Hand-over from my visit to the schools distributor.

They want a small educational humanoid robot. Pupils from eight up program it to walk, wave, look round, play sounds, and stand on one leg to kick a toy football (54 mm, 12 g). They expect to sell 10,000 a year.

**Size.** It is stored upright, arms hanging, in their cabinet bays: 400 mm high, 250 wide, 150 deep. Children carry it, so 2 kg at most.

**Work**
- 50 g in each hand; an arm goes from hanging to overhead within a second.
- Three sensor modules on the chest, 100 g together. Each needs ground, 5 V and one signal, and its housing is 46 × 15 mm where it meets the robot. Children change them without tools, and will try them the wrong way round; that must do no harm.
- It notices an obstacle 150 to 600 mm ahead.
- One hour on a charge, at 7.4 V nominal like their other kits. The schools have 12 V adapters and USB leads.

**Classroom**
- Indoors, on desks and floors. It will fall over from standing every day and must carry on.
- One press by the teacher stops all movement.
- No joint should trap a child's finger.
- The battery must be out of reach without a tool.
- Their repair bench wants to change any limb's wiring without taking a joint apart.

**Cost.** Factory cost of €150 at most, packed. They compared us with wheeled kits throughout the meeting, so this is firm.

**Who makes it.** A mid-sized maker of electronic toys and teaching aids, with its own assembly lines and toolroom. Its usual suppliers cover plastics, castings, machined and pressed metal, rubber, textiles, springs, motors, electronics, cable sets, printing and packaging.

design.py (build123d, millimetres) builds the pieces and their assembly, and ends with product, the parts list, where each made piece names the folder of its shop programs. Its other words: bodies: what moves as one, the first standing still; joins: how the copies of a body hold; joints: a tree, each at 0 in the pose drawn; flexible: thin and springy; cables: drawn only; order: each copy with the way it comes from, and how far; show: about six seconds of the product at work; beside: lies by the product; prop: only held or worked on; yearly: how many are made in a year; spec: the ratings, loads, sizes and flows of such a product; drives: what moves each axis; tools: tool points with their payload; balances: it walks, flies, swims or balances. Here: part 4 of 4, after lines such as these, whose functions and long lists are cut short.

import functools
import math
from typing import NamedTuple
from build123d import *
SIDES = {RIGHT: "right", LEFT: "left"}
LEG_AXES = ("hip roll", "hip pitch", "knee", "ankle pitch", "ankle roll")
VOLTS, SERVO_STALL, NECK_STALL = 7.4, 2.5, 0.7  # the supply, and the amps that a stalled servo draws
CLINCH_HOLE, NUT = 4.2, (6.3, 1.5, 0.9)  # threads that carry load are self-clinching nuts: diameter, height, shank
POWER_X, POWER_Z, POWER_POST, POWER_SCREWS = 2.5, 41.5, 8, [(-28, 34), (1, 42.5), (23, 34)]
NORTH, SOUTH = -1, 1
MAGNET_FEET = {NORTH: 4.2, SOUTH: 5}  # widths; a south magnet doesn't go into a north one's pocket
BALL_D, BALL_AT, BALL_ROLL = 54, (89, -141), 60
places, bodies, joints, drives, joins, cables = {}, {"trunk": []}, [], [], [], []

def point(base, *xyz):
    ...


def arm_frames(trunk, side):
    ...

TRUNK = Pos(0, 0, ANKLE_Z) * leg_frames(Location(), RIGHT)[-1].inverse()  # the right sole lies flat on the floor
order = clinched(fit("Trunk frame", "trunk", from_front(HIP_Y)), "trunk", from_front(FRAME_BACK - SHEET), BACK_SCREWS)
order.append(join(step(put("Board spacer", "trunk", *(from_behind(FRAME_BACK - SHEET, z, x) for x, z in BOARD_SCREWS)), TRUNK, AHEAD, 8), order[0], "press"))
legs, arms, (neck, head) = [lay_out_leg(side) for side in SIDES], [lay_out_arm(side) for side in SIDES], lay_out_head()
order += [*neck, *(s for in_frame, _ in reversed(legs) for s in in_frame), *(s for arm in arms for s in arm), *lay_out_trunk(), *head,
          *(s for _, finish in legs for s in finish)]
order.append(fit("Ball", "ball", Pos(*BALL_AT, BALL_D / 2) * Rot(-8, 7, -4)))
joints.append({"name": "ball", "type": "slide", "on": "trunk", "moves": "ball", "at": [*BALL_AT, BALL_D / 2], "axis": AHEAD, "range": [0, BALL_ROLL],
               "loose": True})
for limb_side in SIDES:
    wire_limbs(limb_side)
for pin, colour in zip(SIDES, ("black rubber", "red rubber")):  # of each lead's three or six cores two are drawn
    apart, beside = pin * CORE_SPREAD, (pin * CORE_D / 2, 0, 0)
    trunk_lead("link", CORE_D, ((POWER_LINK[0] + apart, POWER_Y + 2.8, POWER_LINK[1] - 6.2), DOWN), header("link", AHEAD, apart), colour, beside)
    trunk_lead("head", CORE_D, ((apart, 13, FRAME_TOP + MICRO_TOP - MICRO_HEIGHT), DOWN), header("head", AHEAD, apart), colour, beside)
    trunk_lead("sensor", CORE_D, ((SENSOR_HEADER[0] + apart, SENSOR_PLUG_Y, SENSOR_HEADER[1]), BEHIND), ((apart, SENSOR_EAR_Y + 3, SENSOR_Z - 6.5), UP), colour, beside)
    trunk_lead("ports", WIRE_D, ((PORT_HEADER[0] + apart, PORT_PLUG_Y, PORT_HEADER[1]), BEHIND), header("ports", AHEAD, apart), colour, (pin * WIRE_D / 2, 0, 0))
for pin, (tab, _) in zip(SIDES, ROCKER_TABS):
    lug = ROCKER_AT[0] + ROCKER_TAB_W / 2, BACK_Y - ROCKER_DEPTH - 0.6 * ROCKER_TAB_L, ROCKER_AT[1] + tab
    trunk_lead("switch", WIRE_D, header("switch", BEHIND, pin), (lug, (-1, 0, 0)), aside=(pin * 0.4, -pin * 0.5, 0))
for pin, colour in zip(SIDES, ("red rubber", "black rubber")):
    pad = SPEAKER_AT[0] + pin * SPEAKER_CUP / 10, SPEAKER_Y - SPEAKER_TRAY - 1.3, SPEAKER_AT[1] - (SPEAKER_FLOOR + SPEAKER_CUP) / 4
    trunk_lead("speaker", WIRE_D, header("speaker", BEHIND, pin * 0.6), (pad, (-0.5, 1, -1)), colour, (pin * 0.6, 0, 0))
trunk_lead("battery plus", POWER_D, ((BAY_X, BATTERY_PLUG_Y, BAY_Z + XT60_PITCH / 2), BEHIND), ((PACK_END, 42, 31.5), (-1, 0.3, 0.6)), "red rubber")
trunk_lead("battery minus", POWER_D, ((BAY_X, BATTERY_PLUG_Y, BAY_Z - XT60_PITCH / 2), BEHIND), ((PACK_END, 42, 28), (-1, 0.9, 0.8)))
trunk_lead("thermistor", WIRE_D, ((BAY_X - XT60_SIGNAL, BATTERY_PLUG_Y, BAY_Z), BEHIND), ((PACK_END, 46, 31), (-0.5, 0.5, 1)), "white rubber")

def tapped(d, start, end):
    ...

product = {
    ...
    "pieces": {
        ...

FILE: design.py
        **{name: {"bought": f"stepped neodymium magnet 7 x 3 x 4.1 on a foot {MAGNET_FEET[pole]} wide, {word} pole on its face, nickel plated", "material": "steel",
                  "finish": "nickel", "grams": 0.7} for name, pole, word in (("Port magnet", NORTH, "north"), ("South magnet", SOUTH, "south"))},
        "Port contact": {"bought": "gold-plated contact pin 1.5 x 6.5", "material": "brass", "finish": "gold", "grams": 0.08},
        "Board spacer": {"bought": "STANDOFF M2.5x6"},
        "Power post": {"bought": "solder standoff M2 x 8, tinned steel", "material": "steel", "finish": "zinc steel", "grams": 0.8,
                       "threads": [tapped(2, [0, 0, POWER_POST], [0, 0, 0])]},
        "Clinch nut": {"bought": "self-clinching nut M2 for 1 mm sheet and more", "material": "steel", "finish": "zinc steel", "grams": 0.4,
                       "threads": [tapped(2, [0, 0, -NUT[2]], [0, 0, NUT[1]])]},
        # Each size of screw is named for its chief use. All machine screws are bought with a patch of threadlocker.
        **{name: {"bought": size} for name, size in {
            "Horn screw": "ISO7045 M2x4", "Case screw": "ISO7045 M2x6", "Board screw": "ISO7045 M2.5x6", "Hub screw": "ISO7045 M2x10",
            "Neck screw": "ISO7045 M2x14", "Spline screw": "ISO7045 M3x6", "Idler screw": "ISO7045 M3x14", "Tapping screw": "TAPPING 2.2x6.5",
            "Long tapping screw": "TAPPING 2.2x13", "Sole screw": "ISO10642 M2x5", "Back screw": "ISO10642 M2x8", "Cover screw": "ISO10642 M2x10"}.items()},
        "Ball": {"bought": f"toy football {BALL_D} mm", "material": "foam", "finish": "white plastic", "grams": 12, "prop": True},
    },
    "bodies": bodies,
    "joins": joins,  # sole pads and foam are not glued on but self-adhesive
    "joints": joints,
    "drives": drives,
    "cables": cables,
    "order": order,
    "balances": True,
    "beside": ["Ball-1"],
    "tools": [{"on": f"{word.title()} hand-1", "at": point(arm_frames(TRUNK, side)[-1], -side * 15, 0, -92), "payload_kg": 0.05}
              for side, word in SIDES.items()],
    "show": [
        {"move": {"head yaw": 35, "left hip roll": 10, "left shoulder roll": 15, "right shoulder roll": 55}, "seconds": 0.8},
        {"move": {"left hip pitch": -100, "left knee": 42, "left ankle pitch": -72, "left ankle roll": -6, "left shoulder pitch": 120,
                  "right shoulder pitch": -45, "left elbow": 20, "head yaw": 15}, "seconds": 1.1},
        {"move": {"left hip pitch": -130, "left knee": 12, "left ankle pitch": -44}, "seconds": 0.35},
        {"move": {"left hip pitch": -134, "left knee": 4, "left ankle pitch": -34, "ball": BALL_ROLL}, "seconds": 0.35},
        {"move": {"left hip pitch": -120, "left knee": 42, "left ankle pitch": -72, "left ankle roll": 10, "left shoulder pitch": 75, "right shoulder pitch": -55,
                  "left shoulder roll": 115, "right shoulder roll": 105, "left elbow": 75, "right elbow": 45, "head yaw": -45}, "seconds": 1.2},
        {"move": {"right hip roll": 6, "right hip pitch": -8, "right knee": 14, "right ankle pitch": -6, "right ankle roll": 2, "left elbow": 10,
                  "right elbow": -25, "head yaw": 40}, "seconds": 0.8},
        {"move": {**{f"right {axis}": 0 for axis in LEG_AXES}, "left hip pitch": -60, "left ankle roll": 0, "left shoulder roll": 30}, "seconds": 0.8},
        {"move": {drive["joint"]: 0 for drive in drives}, "seconds": 1},
    ],
    "spec": {"grams": 1700, "volts": VOLTS, "run_hours": 1},
}
